We've got a group of regional operators who supply mountain huts and radio masts and inspect power lines. They want an unmanned helicopter with a single main rotor, and between them they'd take 20 a year. It should lift 120 kg of cargo and stay up for an hour and a half with it. Take-off mass is 450 kg, so with 50 kg of petrol on board the empty machine should come to 280 kg. The cargo is mostly tool and battery cases of up to 430 x 280 x 150 mm, and it has to travel closed in, out of the rain. The same machine must carry a day and thermal camera that can look ahead, to both sides and straight down.

They land on rough ground with stones and stubble up to 200 mm high, in rain, and in summer at 35 °C with long hovers. The engine has to start and warm up while the rotors stand still. If it quits in the air, the machine must still come down under control. If only the generator fails, I want half an hour to fly home. Everything electrical runs on 28 V, like their ground carts.

With the main blades off it has to fit a trailer bed 7 m long and 1.8 m wide, and pass under a 3 m shed door. Taking the blades off must be a job for hand tools. The operators have small workshops with ordinary machines, so they should be able to reach and replace what wears without sending the whole thing back.

---

**What the mass and the trailer allow**

450 kg less 120 kg of cargo and 50 kg of petrol leaves 280 kg for the empty machine. I size the power for 500 kg, because the empty mass is the figure most likely to grow. A rotor of 2.96 m radius sweeps 27.5 m². At 4,905 N it pushes air down at 8.6 m/s, which takes 42 kW ideally and about 65 kW at 65% efficiency. Tail rotor and gears add roughly 9 kW. An 85 kW turbocharged flat four covers that at take-off; its maker must confirm 76 kW without a time limit for long hovers at 35 °C, where the thinner air takes about 2 kW more.

The tail rotor must clear the main rotor. Its axis lies 3,628 mm behind the mast and its radius is 583 mm, so 85 mm remain between the two circles. From the nose to the edge of the tail rotor's circle is 6.23 m.

**Where the heavy things go**

The engine stands under the gearbox, close to the mast. The tank stands ahead of it, on the other side of a stainless firewall. Exchanging them would put the fuel under the mast and steady the trim, but the engine would then need a long drive or a place far aft, where the boom already weighs. The price is a shift in trim: 50 kg, an estimated 0.92 m ahead of the centre of mass of all the rest, moves that of the full 380 kg by 0.12 m. How much of the 10 degrees of cyclic this takes must be worked out. The batteries sit in the tip of the nose to balance the tail. The cargo hangs 23 mm ahead of the mast.

**A frame that can be opened everywhere**

A load-bearing shell would be lighter, but hatches for engine, radiator and avionics would cut its load paths, and it needs moulds and lay-up. I take a truss of 25 mm square S355 tube, 500 mm deep, welded in a jig. The low longerons, which carry engine and cargo, have 2 mm walls. The skin is then only a cover: thermoformed ASA, 3 mm on the body and 1.5 mm on the boom, trimmed by router and screwed to PA12 ribs printed from powder. Twenty sets a year don't justify moulding tools for the ribs.

**Starting with the rotors still**

A gear stage with a centrifugal clutch would do it, but a belt stage with a movable idler gives reduction and clutch in one. Pulleys of 120 and 300 mm bring 5,500 rpm down to 2,200. I allow 85 x 1.2 = 102 kW. At an estimated 9.4 kW a belt, eleven XPA belts carry 103 kW and ten only 94. Eleven are only 1% over, on an estimate, so the maker's rating must settle the number of belts. The actuator gives 2.5 kN and its force switch stops it at 1.9 kN.

The belts pull with about 3.6 kN. On the crankshaft that would pull the engine up on its rubber mounts, so the lower pulley runs on an axle of an aluminium bulkhead. A shaft with two rubber discs joins it to the engine. A sprag freewheel in the upper pulley, rated 700 N m against 148 x 2.5 = 370, lets both rotors turn on when the engine stops.

**Gearbox and rotor head**

One bevel pair of 12 and 43 teeth gives 614 rpm. The case-hardened gears run in a milled case, and the mast is a ground 50 mm tube of 42CrMo4.

Three articulated blades would shake less, but each needs flap and lag hinges. Two blades on one teeter hinge need neither. Each is an extruded aluminium spar with two flat skins on foam; a constant section suits extrusion.

A blade of about 8 kg with its centre 1.6 m out pulls 8 x 1.6 x 64.3² = 53 kN; with root fittings and tip weights I take 57 kN. The spindle's thread relief, 21 mm across, sees 57,000 / 346 = 165 MPa, before preload and notch. A steep taper roller bearing carries the pull while the blade turns in pitch. Three bolts hold each blade between its straps, so it comes off with hand tools.

**Moving the blades**

Three rotary servos tilt and lift the swashplate. Each gives 60 N m on a 50 mm horn, or 1.2 kN. Two push the ring directly. The third stands behind the rotor pulley and works through a rocker, whose hinged link also stops the ring from turning. The real pitch loads must be measured.

**The tail**

At 1,200 N m on the mast the tail rotor must push with 1,200 / 3.63 = 330 N. At the rear boom clamp, 2.3 m ahead of it, that is 760 N m, or 42 MPa in the 110 x 2 mm tube; full pedal may double that. A 25 mm tube shaft runs inside on four bearings. I estimate 69 N m in it at full pedal, against couplings rated 100; keys, pins and a hexagon carry the torque. The tail servo gives 1,000 N against an estimated 780 N from the blades.

**Cargo, camera and legs**

The box is rotomoulded HDPE with generous radii and an even 4 mm wall. Three beads stiffen its floor. The door's opening is 492 x 179 mm and the inside 327 mm deep. Two laser-cut plates hang the box from the frame. A bought gimbal under the nose turns without end and tilts from 20 degrees up to 110 down.

The cross tubes are the landing springs: 36 x 3 mm 42CrMo4, bent soft and then tempered. At 500 kg each leg bears 1.2 kN and gives about 15 mm.

**Heat**

Two fans draw 0.85 m³/s through the radiator, which is 940 W/K. At an effectiveness of 0.55, coolant at 110 °C sheds 36 kW into air of 40 °C, against an estimated 25 kW in hover. Steel sleeves round the tail pipes shield the plastic hatch; I estimate under 80 °C at its port ring, to be measured in a long hover.

**Wiring**

Generator and main battery feed one 28 V bus, and a backup battery joins through a diode. The stop switch cuts only the engine, never the pitch servos. Past the tank, engine cables run along the left of the frame and flight cables along the right. The tail loom runs between the boom tube and its skin.

**Building and servicing it**

Frame, firewall and the ribs that the gearbox hides come first. The engine slides in, then the gearbox is lowered with pulleys and bulkhead attached. Tank, avionics and controls follow, then head, boom, skin, tail rotor and legs. For new belts, the idler and disc shaft come off, and the front coupling, shaft nut and steady bearing with its housing slide back; the belts pass out between the shaft ends. The nose cap gives access to the batteries.

**Check against the brief**

- Empty mass 280 kg: missed. I estimate 322 kg dry, to be weighed.
- Take-off mass 450 kg: missed. With 8 kg of fluids, full fuel and full cargo it is 500 kg. At 450 kg a full tank leaves 70 kg of cargo. A question for the operators, on which cargo and endurance hang too: may it take off at 500 kg, with 322 kg dry? If not, 50 kg must come out of the machine, and I know no cheap way.
- Cargo 120 kg: missed, within 450 kg by the mass and above it by the box. Its floor has little margin at 1.6 g and sags an estimated 20 mm. An aluminium tray beneath it, hung from the two rack plates clear of the door, must carry the cargo instead; it has to be sized for the hardest pull-up and landing, and costs a little ground clearance and some mass, which at 500 kg comes off the fuel.
- An hour and a half loaded: missed within 450 kg, where 120 kg of cargo leaves no fuel. At 500 kg, the brim-full tank's 66 litres, or 49 kg, at 85 kW x 0.3 kg/kWh last 1.9 h; to be flown.
- Cases: met, with the opening above.
- Camera view: met by the gimbal's travel above.
- Obstacles of 200 mm: met at rest with the cargo door shut. The box stands 302 mm up, and about 267 after leg travel and floor sag; what a hard landing and the tray leave is to be worked out. Its open door hangs down to 146 mm, or 131 on loaded legs, and may touch: it needs a stay that holds it above 200.
- Rain and 35 °C hover: missed for the cargo, whose door has no seal against the rain yet and needs one; the rest is to be tested.
- Start with rotors still: to be tested; the idler swings out to an estimated 25 mm of belt slack.
- Descent without engine: to be tested in flight.
- Half an hour without generator: to be tested. 30 Ah at the fuse's 40 A lasts 45 minutes; the draw, fans included, is to be measured.
- 28 V: met on board, missed for the ground carts. They need a socket, whose place in the skin, cable and fuse have to be worked out. It must be wired in ahead of the master switch through a fuse of its own, or a plugged-in cart would keep servos and engine control live with the switch off.
- Trailer and door: met, at 6.23 m long, 1.48 m wide and 2.55 m high. To pass the door on the trailer, its bed must lie no higher than 0.4 m, since full collective lifts the top a little.
- Blades off with hand tools: met.
- Wear parts in a small workshop: belts and batteries are reachable as described; times are to be tried, and the way to the rotor's bearings, bushes and rod ends worked out.
- Twenty a year: the processes suit it; not costed.

Three weak spots remain. Axle and idler are overhung, so belt tension may differ across the set and must be measured. The rubber discs bend an estimated 2.3 degrees at take-off; I buy them for 3, which leaves little: the engine's tilt must be measured, and its mounts stiffened if it is more. The fatigue lives of spindles and blades need strain data from flight. From these, both must get a life in hours after which they are replaced.

I haven't put tray, socket, door seal and door stay into the model that follows. They, the sums still open, the makers' ratings of engine and belts and the operators' answer on 500 kg hold up its release, and the lives in hours hold up delivery.

design.py (build123d, millimetres) builds the pieces and their assembly, and ends with product, the parts list, where each made piece names the folder of its shop programs. Its other words: bodies: what moves as one, the first standing still; joins: how the copies of a body hold; joints: a tree, each at 0 in the pose drawn; flexible: thin and springy; stops: copies that meet at the end of a range; loops: pins that close a linkage; couples: gears, screws, belts and cables; cables: drawn only; order: each copy with the way it comes from, and how far; show: about six seconds of the product at work; carries: the load of its use; yearly: how many are made in a year; spec: the ratings, loads, sizes and flows of such a product; drives: what moves each axis; tools: tool points with their payload; balances: it walks, flies, swims or balances. Part 1 of 8:

FILE: design.py
"""Unmanned helicopter. x runs aft from the mast, y to the right, z up from the ground."""

import functools
import math
from collections import namedtuple

from build123d import *


# ---- Axes
HUB_Z, ROTOR_R, AZIMUTH, CONE, PITCH = 2345, 2960, 20.5, 1.5, 5
UNDERSLING = 45  # the teeter axis lies so far above the apex of the blades' cone, level with their centre of mass
DRIVE_Z = 1468  # input shaft, tail shaft and tail rotor
CRANK_Z = 1090
TAIL_X, TAIL_Y, TAIL_R, TAIL_AZIMUTH = 3628, 190, 583, 53.5

SKIN, BOOM_SKIN, NOSE_PANEL, PANEL, PLAY, SEAM = 3, 1.5, 2.5, 2, 0.1, 0.4
# x, keel, crown, widest line, half width
BODY_ROWS = [(-2015, 915, 915, 915, 0), (-1950, 792, 1080, 925, 112), (-1800, 712, 1228, 948, 202), (-1550, 660, 1386, 995, 286),
             (-1280, 638, 1500, 1045, 339), (-1000, 634, 1585, 1085, 371), (-600, 644, 1655, 1130, 390), (-100, 683, 1705, 1185, 390),
             (400, 750, 1739, 1255, 374), (680, 809, 1747, 1310, 352), (900, 870, 1742, 1360, 324), (1140, 978, 1731, 1415, 282),
             (1370, 1117, 1716, 1458, 232), (1600, 1250, 1700, 1488, 184), (1830, 1317, 1682, 1501, 152), (2100, 1342, 1660, 1500, 130),
             (2600, 1371, 1611, 1491, 100), (3100, 1399, 1561, 1480, 72), (3700, 1429, 1507, 1467, 40)]
SEAMS_X = (-1690, -520, 610, 1830, 3570)
NOSE_HATCH = [(-1644, 1160, 60), (-1420, 958, 300), (-900, 968, 0), (-404, 1022, 70), (-404, 1222, 60), (-620, 1262, 130), (-702, 1592, 20), (-1050, 1535, 1500), (-1400, 1432, 1200), (-1630, 1314, 40)]
NOSE_WINDOW = [(-1584, 1178, 60), (-1390, 1018, 220), (-570, 1050, 50), (-570, 1200, 40), (-668, 1236, 110), (-745, 1528, 40), (-1150, 1458, 1100), (-1574, 1280, 40)]
NOSE_HATCH_SCREWS = [(-1603, 39), (-1400, 33), (-1168, 31), (-930, 31), (-722, 34), (-673, 61), (-513, 83), (-430, 101), (-666, 102), (-914, 102), (-1168, 100), (-1408, 91), (-1595, 67)]
ENGINE_HATCH = [(62, 815, 130), (522, 835, 130), (522, 1408, 130), (62, 1408, 130)]
ENGINE_WINDOW = [(102, 858, 95), (482, 875, 130), (482, 1368, 95), (102, 1368, 95)]
ENGINE_HATCH_SCREWS = [(218, 72), (366, 74), (503, 93), (503, 109), (461, 134), (315, 138), (175, 136), (82, 120), (81, 101), (81, 86)]
PORT_X, PORT_Z, PORT_D, PIPE_D, PIPE_REACH = 358, (1167, 1033), 112, 84, (405, 392)
LOUVRES = [(268, 1318, 190), (278, 1266, 210), (222, 937, 105), (290, 903, 160)]  # x, z, length
LOUVRE_SLANT, LOUVRE_W = 19, 34
SCOOP = [(790, 1170, 8), (1312, 1490, 90), (1312, 1618, 60), (1050, 1683, 900), (815, 1708, 12), (786, 1420, 900)]
SCOOP_WINDOW = [(850, 1272, 25), (1240, 1510, 30), (1240, 1585, 30), (1040, 1632, 300), (850, 1650, 25)]
SCOOP_RISE = 30
SCOOP_SCREWS = [(843, 36), (987, 41), (1114, 47), (1250, 58), (1288, 70), (1239, 83), (1142, 90), (1023, 96), (912, 101), (815, 106)]
SCOOP_STAY_SCREWS = [(820, 62), (812, 82)]
OIL_DOOR = [(228, 1525, 60), (455, 1525, 60), (455, 1704, 20), (228, 1692, 20)]
OIL_WINDOW = [(272, 1565, 30), (412, 1565, 30), (412, 1660, 30), (272, 1660, 30)]
OIL_DOOR_SCREWS = [(250, 44), (342, 55), (434, 46), (342, 31)]
MAST_OPENING = [(-112, -116, 80), (80, -130, 300), (272, -116, 30), (272, 116, 30), (80, 130, 300), (-112, 116, 80)]
POD_X, POD_L = -1200, 120
INTAKE_X, INTAKE_Z, INTAKE_W = (100, 480), range(1240, 1500, 48), 24
AIR_OUTLETS = [(822, 958, 180), (974, 1110, 185), (1126, 1258, 170)]  # from x, to x, to y
FILLER_X, FILLER_Y, FILLER_D = -960, 84, 100
# Mast fairing: z, leading edge, trailing edge, half width
FAIRING_ROWS = [(1600, -460, 470, 186), (1686, -330, 474, 176), (1831, -210, 479, 160), (1928, -160, 482, 150), (2024, -128, 486, 142), (2130, -114, 491, 137), (2200, -112, 494, 136)]
FAIRING_TOP, RIM_TOP, RIM_END, RIM_SPLIT = 2130, 2217, 400, 120
FAIRING_CUT = [(296, 1600, 0), (560, 1600, 0), (560, 2000, 0), (296, 1955, 130)]
FAIRING_RIB_X = 180
STAB_X, STAB_CHORD, STAB_SPAN, FIN_H, FIN_TIP = 2502, 198, 1264, 400, 162
SPAR_D, SPAR_WALL, SPAR_STUB_D, SPAR_X = 14, 2, 18, (2540, 2596)

# ---- Frame
TUBE, FRAME_Y, FRAME_H = 25, 165, 500
TUBE_WALL, WEB_WALL, KEEL_WALL = 1.5, 1, 2  # the low longerons carry engine and cargo between their nodes
PAD_T, CASE_HALF = 12, 58
HIGH_Z = DRIVE_Z - CASE_HALF - PAD_T - TUBE / 2
LOW_Z = HIGH_Z - FRAME_H
FLOOR_Z = LOW_Z + TUBE / 2
FRONT_LEG_X, REAR_LEG_X, FIREWALL_X, BULKHEAD_POST_X = -790, 662, -490, 430.5
LOW_FROM, HIGH_TO = -1800, 1345
BOOM_CLAMP_X = (960, 1325)
ENGINE_X, MOUNT_X, MOUNT_Y = -120, (-170, 130), 105
BEARER_X = [ENGINE_X + x for x in MOUNT_X]
RACK_X, RACK_Z = -18, 680
CASE_FOOT_X = 100
# Skin ribs: x, longeron, angles of the two screws from the crown
RIBS = {"Chin": (-1480, LOW_Z, (128, 146)), "Belly": (-900, LOW_Z, (128, 146)), "Fore": (-420, HIGH_Z, (46, 70)), "Middle": (-218, HIGH_Z, (46, 70)),
        "Mast": (-13, HIGH_Z, (46, 70)), "Keel": (560, LOW_Z, (140, 152)), "Scoop": (735, HIGH_Z, (62, 84)), "Tail": (1290, HIGH_Z, (100, 122))}
RIB_T, RIB_FLANGE, RIB_WEB, RIB_BOSS = 18, 6, 2.5, 32
FORMERS = {"Root": (1740, (62, 118)), "Joint": (1855, (62, 118)), "Middle": (2429, (14, 92, 166)), "Rear": (3046, (47, 125))}  # x, angles of the screws
FORMER_T, FLANK_SCREW_X, RAIL_SCREW_X = 11, (1640, 1916), (2954, 3138)
CAP_STRAP_SCREWS = [(-1708, 65), (-1733, 101), (-1860, 98), (-1669, 84)]

# ---- Landing gear, rack and box
LEG_D, LEG_WALL, LEG_SPLAY, LEG_BEND = 36, 3, 30, 110
FRONT_LEG_Z, REAR_LEG_Z = 614, 755
SKID_Y, SKID_FROM, SKID_TO, SKID_BEND, SKID_RISE, SKID_TIP = 712, -1025, 880, 180, 20, 55
RUNNER_W, RUNNER_T = 10, 8
SKID_Z = RUNNER_T + LEG_D / 2
SHOE_L, SHOE_W, SHOE_WALL, SOCKET_L = 260, 42, 2.9, 92
CLAMP_L, CLAMP_W, CLAMP_H, CLAMP_PITCH, LINER_T = 104, 40, 26, 58, 2
BOX_X, BOX_Z, BOX_L, BOX_W, BOX_H, BOX_R, BOX_WALL = -23, 450, 575, 335, 295, 22, 4
BEADS, BEAD_PITCH, BEAD_L, BEAD_R, BEAD_BLEND = 3, 90, 510, 26, 10  # moulded up into the box's floor, to carry the cargo
DOOR_L, DOOR_LOW, DOOR_HIGH, DOOR_T = 520, -104, 88, 1.5
RACK_FOOT_X, RACK_T = 235, 8
CAMERA_X, CAMERA_Z, CAMERA_R = -1385, 483, 110

# ---- Belt stage and main gearbox
BELT_X, BELT_PITCH, BELTS = 285, 15, 11
BELT_W, BELT_H, BELT_TOP, BELT_ANGLE = 12.7, 10, 3, 38  # section XPA; the top stands 3 over the pitch line
ENGINE_PULLEY_D, ROTOR_PULLEY_D, IDLER_D = 120, 300, 150
IDLER_PIVOT_Y, IDLER_PIVOT_Z, IDLER_ARM, IDLER_LEAN = 100, 1075, 170, 15.5  # drawn engaged: belts of 1522 are stretched by 0.5%
BULKHEAD_X, BULKHEAD_T = 390, 16
Bevel = namedtuple("Bevel", "module teeth mate face shift")
CROWN, PINION = Bevel(5.25, 43, 12, 35, -0.4), Bevel(5.25, 12, 43, 35, 0.4)
TAIL_PINION, TAIL_WHEEL = Bevel(3.25, 18, 15, 11, 0), Bevel(3.25, 15, 18, 11, 0)
BACKLASH = 0.16  # taken off each tooth
CASE_BORE, CASE_SCREW_R, CASE_FACE, DECK_T = 240, 130, 140, 12
DECK_Z = DRIVE_Z + CASE_HALF + DECK_T
MAST_TUBE, MAST_WALL = 50.8, 7.5  # ground from a 2 inch tube
MAST_D, MAST_BORE, MAST_FOOT, MAST_TOP = 50, MAST_TUBE - 2 * MAST_WALL, 1388, HUB_Z + UNDERSLING + 30
POST_SEAT, POST_BUSH_L = 36.5, 105
TOWER_H, GUIDE_D, GUIDE_TOP = 152, 60, 2130
SHIM_T = 0.5  # chosen on assembly from sheets of 0.3 to 0.8

# ---- Controls
SWASH_Z, SWASH_R, SWASH_DROP, BALL_D = 2085, 89, 23, 80
PUSH_R, PUSH_Z, SCISSOR_R = 52, 38, 76
HORN_L, SERVO_Z = 50, DECK_Z + 38
REAR_ROD_X, ROCKER_Z, ROCKER_DECK_Z, STRUT_X, STRUT_Y = 395, 2000, 1940, 240, 58
COLLAR_Z, COLLAR_R, SCISSOR_ARM, SCISSOR_DROOP = 2230, 42, 50, 20
FORK_GAP, FORK_T = 18, 5
BEAM_Z, BEAM_IN, BEAM_OUT = 190, 46, 108
PITCH_BALL = (0, 112, 15)

# ---- Main rotor head and blades
HUB_GAP, HUB_PLATE_T, BLOCK_X, BLOCK_L, BLOCK_H = 130, 12, 44, 46, 92
HUB_BOLT_X, HUB_BOLT_Z = 66, 31
GRIP_X, GRIP_L, GRIP_W, GRIP_H = 102, 110, 108, 84
BLADE_X, CHORD, BLADE_SKIN, ROOT_H, PAD_L = 216, 180, 0.5, 46, 228
BLADE_BOLT_X, PAD_BOLT_X = (240, 272, 304), 425

# ---- Boom and tail
BOOM_D, BOOM_WALL, BOOM_FROM, BOOM_TO = 110, 2, 930, 2920
TAIL_TUBE_D, TAIL_TUBE_WALL, TAIL_LOOM = 76, 2, (30, DRIVE_Z + 62)  # where the skin is too slim for the boom
SHAFT_D, SHAFT_WALL = 25, 1.5
COUPLING_D, COUPLING_BORE, COUPLING_L, COUPLING_GRIP = 66, 22, 64, 26
COUPLING_KEY, KEY_IN_SHAFT, KEY_IN_HUB, KEY_MARGIN = (6, 6, 22), 3.5, 2.8, 2  # DIN 6885, for shafts of 17 to 22
CARRIER_X = (1010, 1640, 2270)
TAIL_CASE = 90
TAIL_CHORD, TAIL_GRIP_X, TAIL_GRIP_L, TAIL_PLATE_T = 106, 22, 63, 12
TAIL_BALL, TAIL_LINK, TAIL_GUIDE_X, TAIL_SERVO_X = (77.5, 62, 0), 58, 60, 96

# ---- Tank and avionics
TANK_X, TANK_L, TANK_W, TANK_H, TANK_R, TANK_WALL = -820, 540, 290, 455, 30, 4
FLOOR_T, STANDOFF_L, TRAY_X = 3, 160, -1340

X, Y, Z = Vector(1, 0, 0), Vector(0, 1, 0), Vector(0, 0, 1)
FLIP = Rot(180, 0, 0)
SIDES = (-1, 1)
LEAD_IN = 0.3
THREAD_PITCH = {3: 0.5, 4: 0.7, 5: 0.8, 6: 1, 8: 1.25, 10: 1.5, 12: 1.75, 16: 2, 24: 3}


# ======== Features that many pieces share

def sin(angle):
    return math.sin(math.radians(angle))


def cos(angle):
    return math.cos(math.radians(angle))


def tan(angle):
    return math.tan(math.radians(angle))


def spot(origin, out=Z, x=None):
    """A place whose z points out of the work, as the head of a screw does."""
    return Location(Plane(Vector(origin), x_dir=x, z_dir=Vector(out)))


def way(place, axis=Z):
    return (place * Pos(axis)).position - place.position


def circle(count, radius, z=0, start=0):
    return [Rot(Z=start + 360 * k / count) * Pos(radius, 0, z) for k in range(count)]


def radial(d, z, count):
    """Places of screws round a tube."""
    return [Rot(Z=360 * k / count) * spot((d / 2, 0, z), X) for k in range(count)]


def on(frames, places, lift=0):
    """The places in each of the frames, lifted along their own z."""
    frames = [frames] if isinstance(frames, Location) else frames
    return [frame * place * Pos(Z=lift) for frame in frames for place in places]


def along(frame, *heights):
    return [frame * Pos(Z=height) for height in heights]


def behind(places, depth):
    """Where the nuts of these bolts stand."""
    return [place * Pos(Z=-depth) * FLIP for place in places]


def both(places):
    return [*places, *right(places)]


def right(places):
    """The same places on the other side of the aircraft."""
    other = lambda v: Vector(v.X, -v.Y, v.Z)
    return [spot(other(place.position), other(way(place))) for place in places]


Drilling = namedtuple("Drilling", "kind d depth place")


def holes(kind, d, depth, places):
    """kind: drill, ream, tap or sink (drilled and countersunk)."""
    return [Drilling(kind, d, depth, place) for place in places]


def drill_size(hole):
    """Diameter and depth of the drill that opens a hole."""
    if hole.kind == "tap":
        return round(hole.d - THREAD_PITCH[hole.d] + 0.01, 1), hole.depth + 2 * THREAD_PITCH[hole.d]
    if hole.kind == "ream":
        return round(hole.d - 0.2, 1) if hole.d <= 13 else round(2 * hole.d - 1) / 2, hole.depth + 0.5
    return hole.d, hole.depth


def sink_d(hole):
    return round(2.05 * hole.d, 1)


def drill(drillings):
    cutters = []
    for hole in drillings:
        d, depth = drill_size(hole)
        mouth = [(sink_d(hole) / 2, 1), (sink_d(hole) / 2, 0), (d / 2, (d - sink_d(hole)) / 2)] if hole.kind == "sink" else [(hole.d / 2, 1)]
        step = [(hole.d / 2, -hole.depth), (d / 2, -hole.depth)] if d != hole.d else []
        section = [(0, 1), *mouth, *step, (d / 2, -depth), (0, -depth - 0.3 * d)]
        cutters.append(Solid.revolve(Face(Wire.make_polygon([(r, 0, z) for r, z in section])), 360, Axis.Z).moved(hole.place))
    add(cutters, mode=Mode.SUBTRACT)


def outline(corners):
    """A face through corners (x, y) or (x, y, radius)."""
    points = [Vector(c[0], c[1]) for c in corners]
    turns = []
    for k, point in enumerate(points):
        radius = corners[k][2] if len(corners[k]) > 2 else 0
        back, ahead = (points[k - 1] - point).normalized(), (points[(k + 1) % len(points)] - point).normalized()
        half = math.degrees(math.acos(max(-1, min(1, back.dot(ahead))))) / 2
        reach = radius / tan(half)
        turns.append((point + back * reach, point + (back + ahead).normalized() * (radius / sin(half) - radius) if radius else None, point + ahead * reach))
    edges = []
    for k, (start, middle, end) in enumerate(turns):
        if middle is not None:
            edges.append(Edge.make_three_point_arc(start, middle, end))
        if (turns[(k + 1) % len(turns)][0] - end).length > 1e-6:
            edges.append(Edge.make_line(end, turns[(k + 1) % len(turns)][0]))
    face = Face(Wire(edges))
    return face if face.normal_at().Z > 0 else -face


def oblong(x0, x1, y0, y1, radius=0):
    return [(x0, y0, radius), (x1, y0, radius), (x1, y1, radius), (x0, y1, radius)]


def both_sides(half):
    """Corners for y < 0, and their mirror image."""
    return [*half, *[(c[0], -c[1], *c[2:]) for c in reversed(half)]]


def left_of_centre(corners):
    """The mirror image of corners for x > 0."""
    return [(-c[0], *c[1:]) for c in reversed(corners)]


def prism(corners, start, end, plane=Plane.XY):
    face = corners if isinstance(corners, Face) else outline(corners)
    return Solid.extrude(face.moved(plane.location * Pos(Z=start)), plane.z_dir * (end - start))


def plate(corners, start, end, plane=Plane.XY, mode=Mode.ADD):
    add(prism(corners, start, end, plane), mode=mode)


def block(x0, x1, y0, y1, z0, z1, radius=0, mode=Mode.ADD):
    plate(oblong(x0, x1, y0, y1, radius), z0, z1, mode=mode)


def cylinder(d, start, end, place=Location()):
    return Solid.make_cylinder(d / 2, end - start).moved(place * Pos(Z=start))


def boss(d, start, end, place=Location(), mode=Mode.ADD):
    add(cylinder(d, start, end, place), mode=mode)


def pocket(d, start, end, place=Location()):
    boss(d, start, end, place, Mode.SUBTRACT)


def steps(start, *stages):
    """A turned outline (d, z) from stages (d, to z)."""
    points = []
    for d, end in stages:
        points += [(d, start), (d, end)]
        start = end
    return points


def turned_section(outside, inside=None, edge=0.5):
    """The closed section (d, z) of a turned piece, with its square outer corners chamfered. A third number is the radius of the arc that ends there."""
    inside = inside or [(0, outside[0][1]), (0, outside[-1][1])]
    back = [(*p[:2], *q[2:]) for p, q in zip(inside[::-1], [(0, 0), *inside[:0:-1]])]
    points, section = [*outside, *back], []
    for k, point in enumerate(points):
        before, after = points[k - 1], points[(k + 1) % len(points)]
        a, b = (Vector((q[0] - point[0]) / 2, q[1] - point[1]) for q in (before, after))
        size = min(edge, a.length / 3, b.length / 3)
        if point[0] and len(point) == len(after) == 2 and size > 0.15 and abs(a.dot(b)) < 1e-6 and b.cross(a).Z > 0:
            section += [(point[0] + 2 * v.X, point[1] + v.Y) for v in (a.normalized() * size, b.normalized() * size)]
        elif a.length > 1e-6:
            section.append(point)
    return section


def turn(outside, inside=None, edge=0.5, place=Location(), mode=Mode.ADD):
    section, edges = turned_section(outside, inside, edge), []
    for before, point in zip([section[-1], *section], section):
        a, b = Vector(before[0] / 2, 0, before[1]), Vector(point[0] / 2, 0, point[1])
        if len(point) > 2:
            sag = point[2] - math.sqrt(point[2] ** 2 - (b - a).length ** 2 / 4)
            normal = (b - a).cross(Y).normalized()
            edges.append(Edge.make_three_point_arc(a, (a + b) / 2 + normal * math.copysign(sag, normal.X), b))
        else:
            edges.append(Edge.make_line(a, b))
    add(Solid.revolve(Face(Wire(edges)), 360, Axis.Z).moved(place), mode=mode)


def lead_in(d, *mouths):
    """The broken edge of a milled bore, which starts what is pushed into it."""
    for mouth in mouths:
        turn([(d, -LEAD_IN), (d + 2 * LEAD_IN, 0)], edge=0, place=mouth, mode=Mode.SUBTRACT)


def other_hand(piece):
    return mirror(piece, Plane.XZ)


# ======== Skin

def fair_curve(knots, rows):
    """A natural cubic spline through rows of sizes."""
    bends = [[0] * len(rows[0]) for _ in rows]
    for _ in range(60):
        for k in range(1, len(rows) - 1):
            a, b = knots[k] - knots[k - 1], knots[k + 1] - knots[k]
            bends[k] = [(6 * ((r - q) / b - (q - p) / a) - a * u - b * v) / (2 * (a + b)) for p, q, r, u, v in zip(*rows[k - 1:k + 2], bends[k - 1], bends[k + 1])]

    def sizes(knot):
        k = min(max(sum(n <= knot for n in knots) - 1, 0), len(rows) - 2)
        h = knots[k + 1] - knots[k]
        t = (knot - knots[k]) / h
        return [p + t * (q - p) + h * h / 6 * (((1 - t) ** 3 - 1 + t) * u + (t ** 3 - t) * v) for p, q, u, v in zip(rows[k], rows[k + 1], bends[k], bends[k + 1])]
    return sizes


def ease(t):
    t = min(max(t, 0), 1)
    return t * t * (3 - 2 * t)


NOSE_X = BODY_ROWS[0][0]
body_sizes = fair_curve([math.sqrt(row[0] - NOSE_X) for row in BODY_ROWS], [row[1:] for row in BODY_ROWS])
fairing_sizes = fair_curve([row[0] for row in FAIRING_ROWS], [row[1:] for row in FAIRING_ROWS])


def body_point(x, angle):
    """The left side of the body: angle 0 is the crown, 180 the keel."""
    keel, crown, widest, half = body_sizes(math.sqrt(x - NOSE_X))
    s, c, centre = sin(angle), cos(angle), (keel + crown) / 2
    full = 1 + 0.2 * ease((x - NOSE_X) / 600) * ease((2800 - x) / 1500) * (s * c) ** 2
    return Vector(x, -half * s * full, centre + (widest - centre) * s * s + (crown - keel) / 2 * c * full)


def scoop_point(x, angle):
    """The body with the air scoop's hood on it, which is highest at its mouth."""
    run = (x - SCOOP[0][0]) / (SCOOP[1][0] - SCOOP[0][0])
    top, bottom = 38 + 25 * run, 106 - 27 * run
    rise = SCOOP_RISE * ease((0.95 - run) / 0.95) * ease((angle - top) / 16) * ease((bottom - angle) / 30) if 0 < angle < 180 else 0
    return off_surface(body_point, x, angle, rise, X)


def fairing_point(z, angle):
    """The left side of the mast fairing: angle 0 is the leading edge."""
    front, rear, half = fairing_sizes(z)
    s, c = sin(angle), cos(angle)
    return Vector((front + rear) / 2 - (rear - front) / 2 * c * (1 + 0.12 * s * s), -half * s * (1 + 0.2 * c + 0.12 * c * c), z)


def normal(surface, station, angle):
    along, across = surface(station + 0.01, angle) - surface(station - 0.01, angle), surface(station, angle + 0.01) - surface(station, angle - 0.01)
    return across.normalized().cross(along.normalized()).normalized()


def off_surface(surface, station, angle, offset, axis):
    """The point that lies offset outside the surface, in the same section."""
    n = normal(surface, station, angle)
    flat = n - axis * n.dot(axis)
    return surface(station, angle) + flat * (offset / flat.dot(flat))


def seat(x, angle, offset=0.0, surface=body_point):
    """The place of a screw on the skin."""
    n = normal(surface, x, angle)
    return spot(surface(x, angle) + n * offset, n)


def angle_at(x, z):
    """Where a point of the side view lies on the skin."""
    low, high = 0, 180
    for _ in range(24):
        middle = (low + high) / 2
        low, high = (middle, high) if body_point(x, middle).Z > z else (low, middle)
    return low


@functools.cache
def half_body(start, end, offset, surface=body_point, pitch=60, count=24):
    """The left half, grown by offset, with a drafted skirt beyond the centre plane."""
    axis, stations = Z if surface is fairing_point else X, max(round((end - start) / pitch), 4)
    grid = []
    for k in range(stations + 1):
        row = [off_surface(surface, start + (end - start) * k / stations, 180 * j / count, offset, axis) for j in range(count + 1)]
        flare = (row[0] - row[-1]).normalized()
        grid.append([row[0] + Y * 30 + flare, row[0] + Y * 12 + flare * 0.1, *row, row[-1] + Y * 12 - flare * 0.1, row[-1] + Y * 30 - flare])
    face = Face.make_surface_from_array_of_points(grid, tol=0.02, min_deg=3, max_deg=3)
    first, one_rim, other_rim, last = face.edges().sort_by(Axis((0, 0, 0), axis))
    chords = [Edge.make_line(edge @ 0, edge @ 1) for edge in (first, last)]
    ends = [Face(Wire([edge, chord])) for edge, chord in zip((first, last), chords)]
    return Solid(Shell([face, *ends, Face(Wire([one_rim, chords[0], other_rim, chords[1]]))])).fix()


def side_prism(corners, reach=-PLAY):
    """An outline of the side view, drawn through the left half."""
    return prism(corners, -reach, 600, Plane.XZ)


def extent(corners, margin=30):
    return min(c[0] for c in corners) - margin, max(c[0] for c in corners) + margin


def layer(corners, inner, outer, surface=body_point, **grid):
    """What lies between two offsets of the skin, within an outline of the side view."""
    start, end = extent(corners)
    add(half_body(start, end, outer, surface, **grid))
    add(side_prism(corners), mode=Mode.INTERSECT)
    add(half_body(start, end, inner, surface, **grid), mode=Mode.SUBTRACT)


def shell_span(section):
    return SEAMS_X[section] + SEAM / 2, SEAMS_X[section + 1] - SEAM / 2


def skin_at(x):
    return SKIN if x < SEAMS_X[3] else BOOM_SKIN


def slot(x, width, half):
    return [(x - width / 2, -half, 8), (x + width / 2, -half, 8), (x + width / 2, half, 8), (x - width / 2, half, 8)]


def round_window(x, y, d):
    return oblong(x - d / 2, x + d / 2, y - d / 2, y + d / 2, d / 2)


def long_window(place, length, width):
    """A slot with round ends, along the x of its place."""
    corners = [(place * Pos(x * length / 2, y * width / 2)).position for x, y in ((-1, -1), (1, -1), (1, 1), (-1, 1))]
    return [(corner.X, corner.Y, width / 2) for corner in corners]


def windows(places, d):
    return [round_window(p.position.X, p.position.Y, d) for p in places]


# Openings of each shell: seen from the side, from above and from below
SHELL_WINDOWS = [([NOSE_WINDOW], [], [round_window(CAMERA_X, 0, 160), slot(FRONT_LEG_X, 90, FRAME_Y + 24)]),
                 ([], [MAST_OPENING, round_window(REAR_ROD_X, 0, 44)], [slot(RACK_X, 36, FRAME_Y + 20)]),
                 ([SCOOP_WINDOW], [], [slot(REAR_LEG_X, 56, FRAME_Y + 24)]),
                 ([], [], [])]
LEFT_WINDOWS = [[], [ENGINE_WINDOW, OIL_WINDOW], [], []]
RIGHT_WINDOWS = [([], [round_window(FILLER_X, FILLER_Y, FILLER_D)], []), ([oblong(*INTAKE_X, z, z + INTAKE_W, 10) for z in INTAKE_Z], [], []),
                 ([], [], [oblong(start, end, 20, reach, 20) for start, end, reach in AIR_OUTLETS]), ([], [], [])]
RIB_SEATS = {name: [seat(x, angle) for angle in angles] for name, (x, _, angles) in RIBS.items()}
FORMER_SEATS = {name: [seat(x, angle) for angle in angles] for name, (x, angles) in FORMERS.items()}
FLANK_SEATS, RAIL_SEATS = ([seat(x, 90) for x in stations] for stations in (FLANK_SCREW_X, RAIL_SCREW_X))
# Strips lie under the crown seam, and take a row of screws from each half; all seams of the skin are bedded on sealant and taped inside
STRIP_W, STRIP_T, STRIP_SCREW_Y, STRIP_END = 30, 2, 9, 12
STRIP_X = {"Fore": (-1645, -1430, -1215, -1000, FRONT_LEG_X, -560, -498), "Aft": (450, 575, 645, 860, 1075, 1290, 1505, 1715)}


def crown_seat(x, y):
    return seat(x, math.degrees(math.asin(y / body_sizes(math.sqrt(x - NOSE_X))[3])))


STRIP_SEATS = {name: [crown_seat(x, STRIP_SCREW_Y) for x in stations] for name, stations in STRIP_X.items()}
KEEL_STRAP_X = 1400
KEEL_SEAT = seat(KEEL_STRAP_X, 176)
HOSE_SEATS = [seat(x, 152) for x in (-1010, -1050)]  # where the tank's vent and the filler's drain leave the right belly
STRAP_SEATS = [seat(*screw) for screw in CAP_STRAP_SCREWS]
BOLT_SEATS = [place for name in ("Fore", "Middle", "Mast") for place in RIB_SEATS[name]]
SKIN_SEATS = [place for group in (RIB_SEATS, FORMER_SEATS, STRIP_SEATS) for places in group.values() for place in places if place not in BOLT_SEATS] + STRAP_SEATS + FLANK_SEATS + RAIL_SEATS + [KEEL_SEAT]
NOSE_HATCH_SEATS, ENGINE_HATCH_SEATS, SCOOP_SEATS, OIL_DOOR_SEATS = ([seat(*s) for s in screws] for screws in (NOSE_HATCH_SCREWS, ENGINE_HATCH_SCREWS, SCOOP_SCREWS, OIL_DOOR_SCREWS))
SPAR_SEATS = [spot((x, -120, DRIVE_Z), -Y) for x in SPAR_X]
POD_CABLE, TAIL_CABLE = seat(POD_X, 141), seat(3300, 55)
PANEL_NUT_D, GROMMET_HOLE = 6, 12
SWITCH_SEATS = [seat(x, 110) for x in (-1240, -1290)]  # stop and master switch, in the right flank
FILLER_SEATS = [crown_seat(FILLER_X + x * 44, FILLER_Y + y * 42) for x in SIDES for y in SIDES]


def skin_holes(start, end, left):
    nuts = NOSE_HATCH_SEATS + SCOOP_SEATS + (ENGINE_HATCH_SEATS + OIL_DOOR_SEATS if left else FILLER_SEATS)
    every = holes("drill", PANEL_NUT_D, 4, nuts) + holes("drill", 5.2, 4, SKIN_SEATS) + holes("drill", 9, 4, BOLT_SEATS) + holes("drill", SPAR_STUB_D + 1, 36, SPAR_SEATS) + holes("drill", GROMMET_HOLE, 4, [POD_CABLE] if left else [TAIL_CABLE, *HOSE_SEATS])
    every += holes("drill", 12.2, 4, SWITCH_SEATS * (not left))
    return [hole for hole in every if start < hole.place.position.X < end]


@functools.cache
def shell(section, left):
    start, end = shell_span(section)
    side, top, belly = SHELL_WINDOWS[section]
    if not left:
        slots, *plan = RIGHT_WINDOWS[section]
        side, top, belly = side + slots, *[common + [[(x, -y, r) for x, y, r in window] for window in own] for common, own in zip((top, belly), plan)]
    with BuildPart() as part:
        layer(oblong(start, end, 500, 1900), -skin_at(start), 0)
        for window in side + LEFT_WINDOWS[section] * left:
            add(side_prism(window), mode=Mode.SUBTRACT)
        for window in top:
            plate(window, DRIVE_Z, 1900, mode=Mode.SUBTRACT)
        for window in belly:
            plate(window, 500, 1250, mode=Mode.SUBTRACT)
        drill(skin_holes(start, end, left))
    return part.part


def make_fore_shell_left():
    return shell(0, True)


def make_fore_shell_right():
    return other_hand(shell(0, False))


def make_middle_shell_left():
    return shell(1, True)


def make_middle_shell_right():
    return other_hand(shell(1, False))


def make_aft_shell_left():
    return shell(2, True)


def make_aft_shell_right():
    return other_hand(shell(2, False))


def make_boom_shell_left():
    return shell(3, True)


def make_boom_shell_right():
    return other_hand(shell(3, False))


@functools.cache
def nose(offset, reach=20):
    """The nose as a solid dome that is cut off flat aft."""
    def point(a, b):
        if not a and not b:
            return body_point(NOSE_X, 0) - X * offset
        return seat(NOSE_X + (a * a + b * b) * (SEAMS_X[0] + 90 - NOSE_X), math.degrees(math.atan2(a, b)), offset).position
    dome = Face.make_surface_from_array_of_points([[point(i / 10, j / 10) for j in range(-10, 11)] for i in range(-10, 11)], tol=0.03, min_deg=3, max_deg=3)
    return Solid.extrude(dome, X * 600) & prism(oblong(NOSE_X - 50, SEAMS_X[0] + reach, -500, 500), 500, 1500)


CAP_SEATS = [place for place in STRAP_SEATS if place.position.X < SEAMS_X[0]]
NOSE_CAP_HOLES = holes("drill", 5.2, 4, both(CAP_SEATS))


def make_nose_cap():
    with BuildPart() as part:
        add(nose(0, -SEAM / 2))
        add(nose(-PANEL), mode=Mode.SUBTRACT)
        drill(NOSE_CAP_HOLES)
    return part.part


PANEL_NUTS = on(both(NOSE_HATCH_SEATS + SCOOP_SEATS) + ENGINE_HATCH_SEATS + OIL_DOOR_SEATS + right(FILLER_SEATS), [Pos(Z=-SKIN - 0.1) * FLIP])


def make_panel_nut():  # its knurled shank is pressed into the shell from behind, and the screw draws its head against the sheet
    return round_piece(steps(-SKIN, (PANEL_NUT_D + 0.05, 0), (10, 3)), steps(-SKIN, (4, 3)), edge=0)


def panel_holes(seats, wall=PANEL):
    return holes("drill", 4.6, 4, on(Location(), seats, PLAY + wall))


@functools.cache
def make_nose_hatch_left():
    with BuildPart() as part:
        layer(NOSE_HATCH, PLAY, PLAY + NOSE_PANEL)
        drill(panel_holes(NOSE_HATCH_SEATS, NOSE_PANEL))
    return part.part


def make_nose_hatch_right():
    return other_hand(make_nose_hatch_left())


def slanted(x, z, length, width, radius=0, shift=0):
    return [(x + u * cos(LOUVRE_SLANT) - v * sin(LOUVRE_SLANT), z + u * sin(LOUVRE_SLANT) + v * cos(LOUVRE_SLANT), r) for u, v, r in oblong(-length / 2, length / 2, shift - width / 2, shift + width / 2, radius)]


ENGINE_HATCH_WINDOWS = [round_window(PORT_X, z, PORT_D) for z in PORT_Z] + [slanted(x, z, length - 34, 14, 5) for x, z, length in LOUVRES]
HATCH_FACE, LOUVRE_H, LOUVRE_GRIP = PLAY + PANEL + PLAY, 9, 5


def louvre_seats(x, z, length):
    ends = [(x + side * (length / 2 - 7) * cos(LOUVRE_SLANT), z + side * (length / 2 - 7) * sin(LOUVRE_SLANT)) for side in SIDES]
    return [seat(end[0], angle_at(*end), HATCH_FACE + LOUVRE_GRIP) for end in ends]


LOUVRE_SEATS = [place for size in LOUVRES for place in louvre_seats(*size)]
ENGINE_HATCH_HOLES = panel_holes(ENGINE_HATCH_SEATS) + holes("drill", 2.8, 3, on(LOUVRE_SEATS, [Pos(Z=-LOUVRE_GRIP - PLAY)]))


def make_engine_hatch():
    with BuildPart() as part:
        layer(ENGINE_HATCH, PLAY, PLAY + PANEL)
        for window in ENGINE_HATCH_WINDOWS:
            add(side_prism(window), mode=Mode.SUBTRACT)
        drill(ENGINE_HATCH_HOLES)
    return part.part


SCOOP_STAY_SEATS = [seat(*screw, 2 * PLAY + PANEL, scoop_point) for screw in SCOOP_STAY_SCREWS]
SCOOP_GRID, SCOOP_HOLES = dict(pitch=30, count=60), panel_holes(on(Location(), SCOOP_SEATS, PLAY)) + holes("drill", 3.7, 4, SCOOP_STAY_SEATS)


@functools.cache
def make_scoop_left():
    with BuildPart() as part:
        layer(SCOOP, 2 * PLAY, 2 * PLAY + PANEL, scoop_point, **SCOOP_GRID)
        drill(SCOOP_HOLES)
    return part.part


def make_scoop_right():
    return other_hand(make_scoop_left())


@functools.cache
def make_scoop_stay_left():
    """Two posts that prop the scoop's mouth, on a foot that is glued to the skin."""
    top, bottom = (place.position.Z for place in SCOOP_STAY_SEATS)
    with BuildPart() as part:
        layer(oblong(806, 832, bottom - 20, top + 4, 6), PLAY, PLAY + 4)
        add([cylinder(10, -45, -PANEL - 2 * PLAY, place) - half_body(760, 880, PLAY + 1) for place in SCOOP_STAY_SEATS])
        drill(holes("drill", 2.8, 12, SCOOP_STAY_SEATS))
    return part.part


def make_scoop_stay_right():
    return other_hand(make_scoop_stay_left())


def make_oil_door():
    with BuildPart() as part:
        layer(OIL_DOOR, PLAY, PLAY + PANEL)
        drill(panel_holes(OIL_DOOR_SEATS))
    return part.part


def louvre(x, z, length):
    """A hood over a slot of the engine hatch, open along its lower edge."""
    with BuildPart() as part:
        add(half_body(*extent(ENGINE_HATCH), HATCH_FACE + LOUVRE_H))
        add(side_prism(slanted(x, z, length, LOUVRE_W, 3)), mode=Mode.INTERSECT)
        add(half_body(*extent(ENGINE_HATCH), HATCH_FACE), mode=Mode.SUBTRACT)
        add(half_body(*extent(ENGINE_HATCH), HATCH_FACE + LOUVRE_H - 2) & side_prism(slanted(x, z, length - 30, LOUVRE_W, 0, -8)), mode=Mode.SUBTRACT)
        drill(holes("drill", 3.7, LOUVRE_H, louvre_seats(x, z, length)))
        add([cylinder(7.5, 0, LOUVRE_H, place) for place in louvre_seats(x, z, length)], mode=Mode.SUBTRACT)
    return part.part


def make_top_louvre():
    return louvre(*LOUVRES[0])


def make_upper_louvre():
    return louvre(*LOUVRES[1])


def make_lower_louvre():
    return louvre(*LOUVRES[2])


def make_bottom_louvre():
    return louvre(*LOUVRES[3])


# A steel shield on each ring keeps the exhaust off its face. Ring and hatch see only the sleeves of the port panel, never the pipes.
PORT_RING_D, PORT_RING_H, SHIELD_D, SHIELD_BORE, SHIELD_T = 148, 10, 133, 108, 0.8


def port(z, up):
    """The ring's flat round a pipe; its x points away from the other pipe."""
    skin = seat(PORT_X, angle_at(PORT_X, z))
    out = way(skin)
    return spot(skin.position + Y * (HATCH_FACE + PORT_RING_H) / out.Y, out, up - out * out.dot(up))


PORTS = [port(z, up) for z, up in zip(PORT_Z, (Z, -Z))]
SHIELD_SCREWS = [Rot(Z=angle) * Pos(60, 0, SHIELD_T) for angle in (-90, 0, 90)]


def make_port_ring():
    with BuildPart() as part:
        add([cylinder(PORT_RING_D, -25, 0, place) for place in PORTS])
        for place, z in zip(PORTS, PORT_Z):
            pocket(SHIELD_D + 1, 0, 5, place)
            add(side_prism(round_window(PORT_X, z, PORT_D - 6)), mode=Mode.SUBTRACT)
        add(half_body(*extent(ENGINE_HATCH), HATCH_FACE), mode=Mode.SUBTRACT)
        drill(holes("drill", 2.8, 14, on(PORTS, SHIELD_SCREWS)))
    return part.part


def make_heat_shield():
    return flat_piece(round_window(0, 0, SHIELD_D), SHIELD_T, [round_window(0, 0, SHIELD_BORE), *windows(SHIELD_SCREWS, 3.7)])


ALTIMETER = spot((POD_X, -232, 678), -Z, X)


def make_chin_pod():
    section = [(-130, 668), (-130, 740), (-256, 740, 8), (-266, 668, 4)]
    with BuildPart() as part:
        plate(section, POD_X - POD_L / 2, POD_X + POD_L / 2, Plane.YZ)
        block(POD_X - 30.2, POD_X + 30.2, -249.2, -214.8, 660, 692, mode=Mode.SUBTRACT)  # takes the altimeter
        block(POD_X - 50, POD_X + 50, -243, -150, 692, 736, mode=Mode.SUBTRACT)
        block(POD_X - 50, POD_X + 50, -208, -150, 672, 692, mode=Mode.SUBTRACT)
        add(half_body(POD_X - 120, POD_X + 120, PLAY), mode=Mode.SUBTRACT)
    return part.part


# ---- What carries the skin

def rib_bolt(name):
    x, z, _ = RIBS[name]
    return spot((x, -FRAME_Y - TUBE / 2, z), Y)


RIB_BOLTS = [rib_bolt(name) for name in RIBS]

@functools.cache
def rib(name):
    """A flanged web from a longeron to the skin, with a saddle that sits on the longeron and a boss at each screw."""
    x, z, angles = RIBS[name]
    spread = 9 if name == "Tail" else 4
    outer, first, last = -FRAME_Y - TUBE / 2, seat(x, angles[0] - spread, 20).position, seat(x, angles[1] + spread, 20).position
    middle = seat(x, sum(angles) / 2, 60).position
    above, below = [(outer - 16, z + 22)] * (first.Z < z + 22), [(outer - 16, z - 22)] * (last.Z > z - 22)
    web = outline([(outer + 12, z + 22), *above, (first.Y, first.Z), (middle.Y, middle.Z), (last.Y, last.Z), *below, (outer + 12, z - 22)])
    field = prism(Face(web.outer_wire().offset_2d(-RIB_FLANGE, kind=Kind.INTERSECTION)), x - RIB_T, x + RIB_T, Plane.YZ) & half_body(x - 120, x + 120, -SKIN - RIB_FLANGE)
    solid = [prism(oblong(outer - 26, 0, z - 26, z + 26, 8), x - 30, x + 30, Plane.YZ), prism(oblong(-500, 0, 500, 1900), x - RIB_WEB / 2, x + RIB_WEB / 2, Plane.YZ)]
    solid += [prism(round_window(p.Y, p.Z, RIB_BOSS), x - 30, x + 30, Plane.YZ) for p in [(place * Pos(Z=-11)).position for place in RIB_SEATS[name]]]
    with BuildPart() as part:
        plate(web, x - RIB_T / 2, x + RIB_T / 2, Plane.YZ)
        if name != "Keel":
            add(field.cut(*solid).solids().sort_by(SortBy.VOLUME)[-2:], mode=Mode.SUBTRACT)
        if RIB_SEATS[name][0] in BOLT_SEATS:
            corners = [Vector(x, outer - 34, z + 12), seat(x, angles[0] + 4, -30).position, seat(x, angles[1] - 2, -30).position]
            plate([(c.Y, c.Z, 8) for c in corners], x - RIB_T, x + RIB_T, Plane.YZ, Mode.SUBTRACT)
        block(x - RIB_T, x + RIB_T, outer, 0, z - TUBE / 2 - 0.2, z + TUBE / 2 + 0.2, mode=Mode.SUBTRACT)
        add(half_body(x - 120, x + 120, -SKIN - PLAY), mode=Mode.INTERSECT)
        drill(holes("drill", 7, 14, [rib_bolt(name)]))
        drill(holes("drill", 9 if RIB_SEATS[name][0] in BOLT_SEATS else 3.8, 19, RIB_SEATS[name]))
    return part.part


def make_chin_rib_left():
    return rib("Chin")


def make_chin_rib_right():
    return other_hand(rib("Chin"))


def make_belly_rib_left():
    return rib("Belly")


def make_belly_rib_right():
    return other_hand(rib("Belly"))


def make_fore_rib_left():
    return rib("Fore")


def make_fore_rib_right():
    return other_hand(rib("Fore"))


def make_middle_rib_left():
    return rib("Middle")


def make_middle_rib_right():
    return other_hand(rib("Middle"))


def make_mast_rib_left():
    return rib("Mast")


def make_mast_rib_right():
    return other_hand(rib("Mast"))


def make_keel_rib_left():
    return rib("Keel")


def make_keel_rib_right():
    return other_hand(rib("Keel"))


def make_scoop_rib_left():
    return rib("Scoop")


def make_scoop_rib_right():
    return other_hand(rib("Scoop"))


def make_tail_rib_left():
    return rib("Tail")


def make_tail_rib_right():
    return other_hand(rib("Tail"))


FLANK_STRAP, FLANK_T = oblong(FLANK_SCREW_X[0] - 14, FLANK_SCREW_X[1] + 14, 1481, 1511, 8), 9
RAIL = oblong(RAIL_SCREW_X[0] - 9, RAIL_SCREW_X[1] + 9, 1474, 1490, 6)


def former(name):
    """A ring on the boom that takes the screws of both halves of the skin. The last one has a rail along each flank."""
    x = FORMERS[name][0]
    bore, last = (BOOM_D, False) if x < BOOM_TO else (TAIL_TUBE_D, True)
    with BuildPart() as part:
        add(half_body(x - 120, x + 120, -skin_at(x) - PLAY))
        ring_and_rail = prism(oblong(x - FORMER_T / 2, x + FORMER_T / 2, -300, 0), 1303, 1681)
        if last:
            ring_and_rail += side_prism(RAIL) - half_body(x - 120, x + 120, -FLANK_T)
        add(ring_and_rail, mode=Mode.INTERSECT)
        window = half_body(x - 120, x + 120, -20) & prism(oblong(x - 60, x + 60, -300, -4), 1200, 1800)
        add(window.cut(prism(oblong(-200, 0, DRIVE_Z - 4, DRIVE_Z + 4), x - 70, x + 70, Plane.YZ), prism(round_window(0, DRIVE_Z, bore + 10), x - 70, x + 70, Plane.YZ)), mode=Mode.SUBTRACT)
        if x < FLANK_SCREW_X[1]:
            add(side_prism(oblong(x - 20, x + 20, FLANK_STRAP[0][1] - 0.5, FLANK_STRAP[2][1] + 0.5)) - half_body(x - 120, x + 120, -SKIN - FLANK_T - 0.5), mode=Mode.SUBTRACT)
        drill(holes("drill", 3.8, 16, FORMER_SEATS[name] + RAIL_SEATS * last))
        mirror(about=Plane.XZ)
        pocket(bore + 0.3, x - 60, x + 60, spot((0, 0, DRIVE_Z), X))
        pocket(14, x - 60, x + 60, spot((0, *TAIL_LOOM), X))
    return part.part


def make_joint_former():
    return former("Joint")


def make_root_former():
    return former("Root")


def make_middle_former():
    return former("Middle")


def make_rear_former():
    return former("Rear")


@functools.cache
def make_flank_strap_left():
    """Bridges the seam between aft shell and boom shell."""
    with BuildPart() as part:
        layer(FLANK_STRAP, -SKIN - FLANK_T, -BOOM_SKIN - PLAY)
        add(side_prism(oblong(FLANK_SCREW_X[0] - 20, SEAMS_X[3] + 1, 1470, 1520)) - half_body(*extent(FLANK_STRAP), -SKIN - PLAY), mode=Mode.SUBTRACT)
        drill(holes("drill", 3.8, 14, FLANK_SEATS))
    return part.part


def make_flank_strap_right():
    return other_hand(make_flank_strap_left())


def make_keel_strap():
    """Ties the aft shells together behind the radiator."""
    keel, span = body_point(KEEL_STRAP_X, 180).Z, (KEEL_STRAP_X - 120, KEEL_STRAP_X + 120)
    with BuildPart() as part:
        add(half_body(*span, -SKIN - PLAY))
        block(KEEL_STRAP_X - 16, KEEL_STRAP_X + 16, -30, 0, keel - 30, keel + 50, mode=Mode.INTERSECT)
        add(half_body(*span, -SKIN - FLANK_T), mode=Mode.SUBTRACT)
        drill(holes("drill", 3.8, 14, [KEEL_SEAT]))
        mirror(about=Plane.XZ)
    return part.part


def strip_points(name):
    """The strip's middle line: it is kinked at its screws, and its edges lie on the skin."""
    first, *inner, last = STRIP_X[name]
    edges = [crown_seat(x, STRIP_W / 2) * Pos(Z=-SKIN - STRIP_T / 2 - PLAY) for x in (first - STRIP_END, *inner, last + STRIP_END)]
    return [Vector(edge.position.X, 0, edge.position.Z) for edge in edges]


def strip_path(name, radius=20):
    points = strip_points(name)
    runs = [b - a for a, b in zip(points, points[1:])]
    kinks = [round(a.get_angle(b), 2) for a, b in zip(runs, runs[1:])]
    reach = [0, *[radius * tan(kink / 2) for kink in kinks], 0]
    moves = [move for k, run in enumerate(runs) for move in (round(run.length - reach[k] - reach[k + 1], 2), *[(kink, radius) for kink in kinks[k:k + 1]])]
    return Plane(points[0], x_dir=runs[0].normalized(), z_dir=Y), moves


def strip_holes(name):
    return holes("drill", 3.8, STRIP_T + 2, on(both(STRIP_SEATS[name]), [Pos(Z=-SKIN)]))


def crown_strip(name):
    return bent(strip_path(name), outline(oblong(-STRIP_T / 2, STRIP_T / 2, -STRIP_W / 2, STRIP_W / 2)), strip_holes(name))


def make_fore_strip():
    return crown_strip("Fore")


def make_aft_strip():
    return crown_strip("Aft")


PROP_SCREWS = [Pos(FRONT_LEG_X, y * 118, HIGH_Z + TUBE / 2 + 5) for y in SIDES]


def make_crown_prop():
    """An A on the frame's front cross tube, which holds up the crown of the nose."""
    foot, head = HIGH_Z + TUBE / 2, strip_points("Fore")[STRIP_X["Fore"].index(FRONT_LEG_X)].Z - STRIP_T / 2
    half = [(-130, foot), (-130, foot + 5), (-106, foot + 5), (-18, head + 10)]
    with BuildPart() as part:
        plate([*half, *[(-y, z) for y, z in reversed(half)]], FRONT_LEG_X - 8, FRONT_LEG_X + 8, Plane.YZ)
        plate([(-88, foot + 8, 4), (88, foot + 8, 4), (0, head + 4, 12)], FRONT_LEG_X - 9, FRONT_LEG_X + 9, Plane.YZ, Mode.SUBTRACT)
        plate([(point.X, point.Z - STRIP_T / 2 - PLAY) for point in strip_points("Fore")] + [(0, 1900), (-2000, 1900)], -30, 30, Plane.XZ, Mode.SUBTRACT)
        drill(holes("drill", 5.2, 6, PROP_SCREWS) + holes("drill", 3.8, 18, both([crown_seat(FRONT_LEG_X, STRIP_SCREW_Y)])))
    return part.part


CAP_STRAP = [(-1874, 893, 8), (-1655, 893, 8), (-1655, 1118, 8), (-1724, 1118, 8), (-1724, 921, 20), (-1874, 921, 8)]


@functools.cache
def make_cap_strap_left():
    """Bridges the seam between fore shell and nose cap, which comes off for the batteries."""
    with BuildPart() as part:
        layer(CAP_STRAP, -SKIN - FLANK_T, -PANEL - 2 * PLAY, pitch=20)
        add(side_prism(oblong(SEAMS_X[0] - 1, CAP_STRAP[1][0] + 10, 870, 1140)) - half_body(*extent(CAP_STRAP), -SKIN - 2 * PLAY, pitch=20), mode=Mode.SUBTRACT)
        drill(holes("drill", 3.8, 16, STRAP_SEATS))
    return part.part


def make_cap_strap_right():
    return other_hand(make_cap_strap_left())


# ---- Mast fairing

def fairing_seat(x, z):
    angle = min(range(1, 180), key=lambda a: abs(fairing_point(z, a).X - x))
    return seat(z, angle, 0, fairing_point)


def fairing(offset):
    return half_body(FAIRING_ROWS[0][0], FAIRING_ROWS[-1][0], offset, fairing_point, 40, 36)


FAIRING_FOOT_SEATS = [fairing_seat(-255, 1706), fairing_seat(-140, 1712)]
FAIRING_RIB_SEATS = [fairing_seat(x, z) for x, z in ((FAIRING_RIB_X, 1915), (FAIRING_RIB_X, 1738), (FAIRING_RIB_X - 55, 1730), (FAIRING_RIB_X + 40, 1740))]
RIM_SEATS = [fairing_seat(x, FAIRING_TOP - 24) for x in (-20, FAIRING_RIB_X)]
FAIRING_SEATS = FAIRING_FOOT_SEATS + FAIRING_RIB_SEATS + RIM_SEATS
FAIRING_HOLES = holes("drill", 5.2, 4, FAIRING_SEATS)


def skin_height(x, y):
    """Height of the body's back."""
    angle = min((a / 10 for a in range(500)), key=lambda a: abs(body_point(x, a).Y - y))
    return body_point(x, angle).Z


def fairing_hem():
    """The fairing's lower edge, just clear of the body's back."""
    corners = []
    for angle in (0, 8, 16, 26, 38, 52, 68, 86, 104, 120, 140):
        z = 1690
        for _ in range(3):
            point = fairing_point(z, angle)
            z = skin_height(point.X, point.Y + PANEL) + 1.5
        corners.append((round(point.X, 1), round(z, 1)))
    return [(corners[0][0] - 120, 1560), (corners[-1][0], 1560), *corners[::-1], (corners[0][0] - 120, corners[0][1])]


@functools.cache
def make_fairing_left():
    with BuildPart() as part:
        add(fairing(0))
        add(side_prism(oblong(-600, 600, 1640, FAIRING_TOP)), mode=Mode.INTERSECT)
        add(fairing(-PANEL), mode=Mode.SUBTRACT)
        for cut in (fairing_hem(), FAIRING_CUT):
            add(side_prism(cut, 5), mode=Mode.SUBTRACT)
        drill(FAIRING_HOLES)
    return part.part


def make_fairing_right():
    return other_hand(make_fairing_left())


def rim_plan(inset):
    return both_sides([(-112 + inset, -128 + inset, 118 - inset), (150, -128 + inset, 500 - inset), (RIM_END - inset, -80 + inset, 50 - inset)])


@functools.cache
def rim():
    """The dark collar round the swashplate; its lip is screwed inside the fairing, and its shelf closes the fairing's top."""
    with BuildPart() as part:
        add(fairing(-PANEL - PLAY))
        block(-200, 600, -200, 0, FAIRING_TOP - 36, FAIRING_TOP + 3, mode=Mode.INTERSECT)
        add(fairing(-PANEL - 3.5) & prism(oblong(-200, 600, -200, 5), FAIRING_TOP - 50, FAIRING_TOP), mode=Mode.SUBTRACT)
        for place in RIM_SEATS:
            boss(12, -13, -PANEL - 1, place)
        drill(holes("drill", 3.8, 18, RIM_SEATS))
        mirror(about=Plane.XZ)
        plate(rim_plan(0), FAIRING_TOP + 1, RIM_TOP)
        plate(rim_plan(2.5), FAIRING_TOP - 1, RIM_TOP + 1, mode=Mode.SUBTRACT)
    return part.part


def make_front_rim():  # split in two for the printer
    with BuildPart() as part:
        add(rim())
        block(-200, RIM_SPLIT - PLAY / 2, -200, 200, 2000, 2300, mode=Mode.INTERSECT)
    return part.part


def make_rear_rim():
    with BuildPart() as part:
        add(rim())
        block(RIM_SPLIT + PLAY / 2, 600, -200, 200, 2000, 2300, mode=Mode.INTERSECT)
    return part.part


def make_fairing_foot():  # glued on the body's back inside the fairing's nose
    with BuildPart() as part:
        add(fairing(-PANEL - PLAY))
        block(-275, -122, -200, 0, 1640, 1722, mode=Mode.INTERSECT)
        add(fairing(-22) & prism(oblong(-236, -100, -200, 5), 1630, 1730), mode=Mode.SUBTRACT)
        tray = fairing(-PANEL - 4) & prism(oblong(-271, -126, -200, 5), 1630, 1730)
        add(tray.cut(half_body(-360, -40, 4), *[cylinder(16, -30, 5, place) for place in FAIRING_FOOT_SEATS]), mode=Mode.SUBTRACT)
        add(half_body(-360, -40, PLAY), mode=Mode.SUBTRACT)
        drill(holes("drill", 3.8, 18, FAIRING_FOOT_SEATS))
        mirror(about=Plane.XZ)
    return part.part


FAIRING_RIB_BOLT = spot((FAIRING_RIB_X, -66, ROCKER_DECK_Z))


@functools.cache
def make_fairing_rib_left():  # hangs under the rocker deck
    x = FAIRING_RIB_X
    with BuildPart() as part:
        block(x - 68, x + 52, -200, -118, 1722, 1750)
        add(fairing(-22), mode=Mode.SUBTRACT)
        plate([(-56, ROCKER_DECK_Z), (-200, ROCKER_DECK_Z), (-200, 1728), (-132, 1728), (-120, 1880, 20), (-56, 1915)], x - 8, x + 8, Plane.YZ)
        add(fairing(-PANEL - PLAY), mode=Mode.INTERSECT)
        drill(holes("drill", 3.8, 18, [*FAIRING_RIB_SEATS, FAIRING_RIB_BOLT]))
    return part.part


def make_fairing_rib_right():
    return other_hand(make_fairing_rib_left())


# ======== Standard parts

CAP_HEAD = {3: (5.5, 2.5), 4: (7, 3), 5: (8.5, 4), 6: (10, 5), 8: (13, 6), 10: (16, 8), 12: (18, 10)}  # head, key
ACROSS_FLATS = {5: 8, 6: 10, 8: 13, 10: 16, 12: 18, 24: 36}
LOCK_NUT_H = {5: (4.7, 6.2), 6: (5.2, 7), 8: (6.8, 9.2), 10: (8.4, 11.4), 12: (10.8, 14.4), 24: (21.5, 28.7)}


def hexagon(flats, start, end, mode=Mode.ADD, turned=0):
    plate([(flats / 2 / cos(30) * cos(a + turned), flats / 2 / cos(30) * sin(a + turned)) for a in range(0, 360, 60)], start, end, mode=mode)


@functools.cache
def cap_screw(d, length):  # ISO 4762
    head, key = CAP_HEAD[d]
    with BuildPart() as part:
        turn([(0.8 * d, -length), (d, 0.6 - length), (d, 0), (head, 0), (head, 0.9 * d), (0.9 * head, d)], edge=0)
        hexagon(key, 0.45 * d, d, Mode.SUBTRACT)
    return part.part


@functools.cache
def button_screw(d, length):  # ISO 7380
    head, height, key = {4: (7.6, 2.2, 2.5), 5: (9.5, 2.75, 3), 6: (10.5, 3.3, 4), 8: (14, 4.4, 5)}[d]
    with BuildPart() as part:
        turn([(0.8 * d, -length), (d, 0.6 - length), (d, 0), (head, 0), (head, 0.15 * height), (0.9 * head, 0.45 * height), (0.5 * head, height)], edge=0)
        hexagon(key, 0.4 * height, height, Mode.SUBTRACT)
    return part.part


@functools.cache
def hex_screw(d, length):  # ISO 4017
    with BuildPart() as part:
        turn([(0.8 * d, -length), (d, 0.6 - length), (d, 0)], edge=0)
        hexagon(ACROSS_FLATS[d], 0, round(0.66 * d, 1))
    return part.part


@functools.cache
def set_screw(d, length):  # ISO 4026
    with BuildPart() as part:
        turn([(0.7 * d, -length), (d, 0.15 * d - length), (d, 0)], edge=0)
        hexagon(d / 2, -0.6 * d, 0, Mode.SUBTRACT)
    return part.part
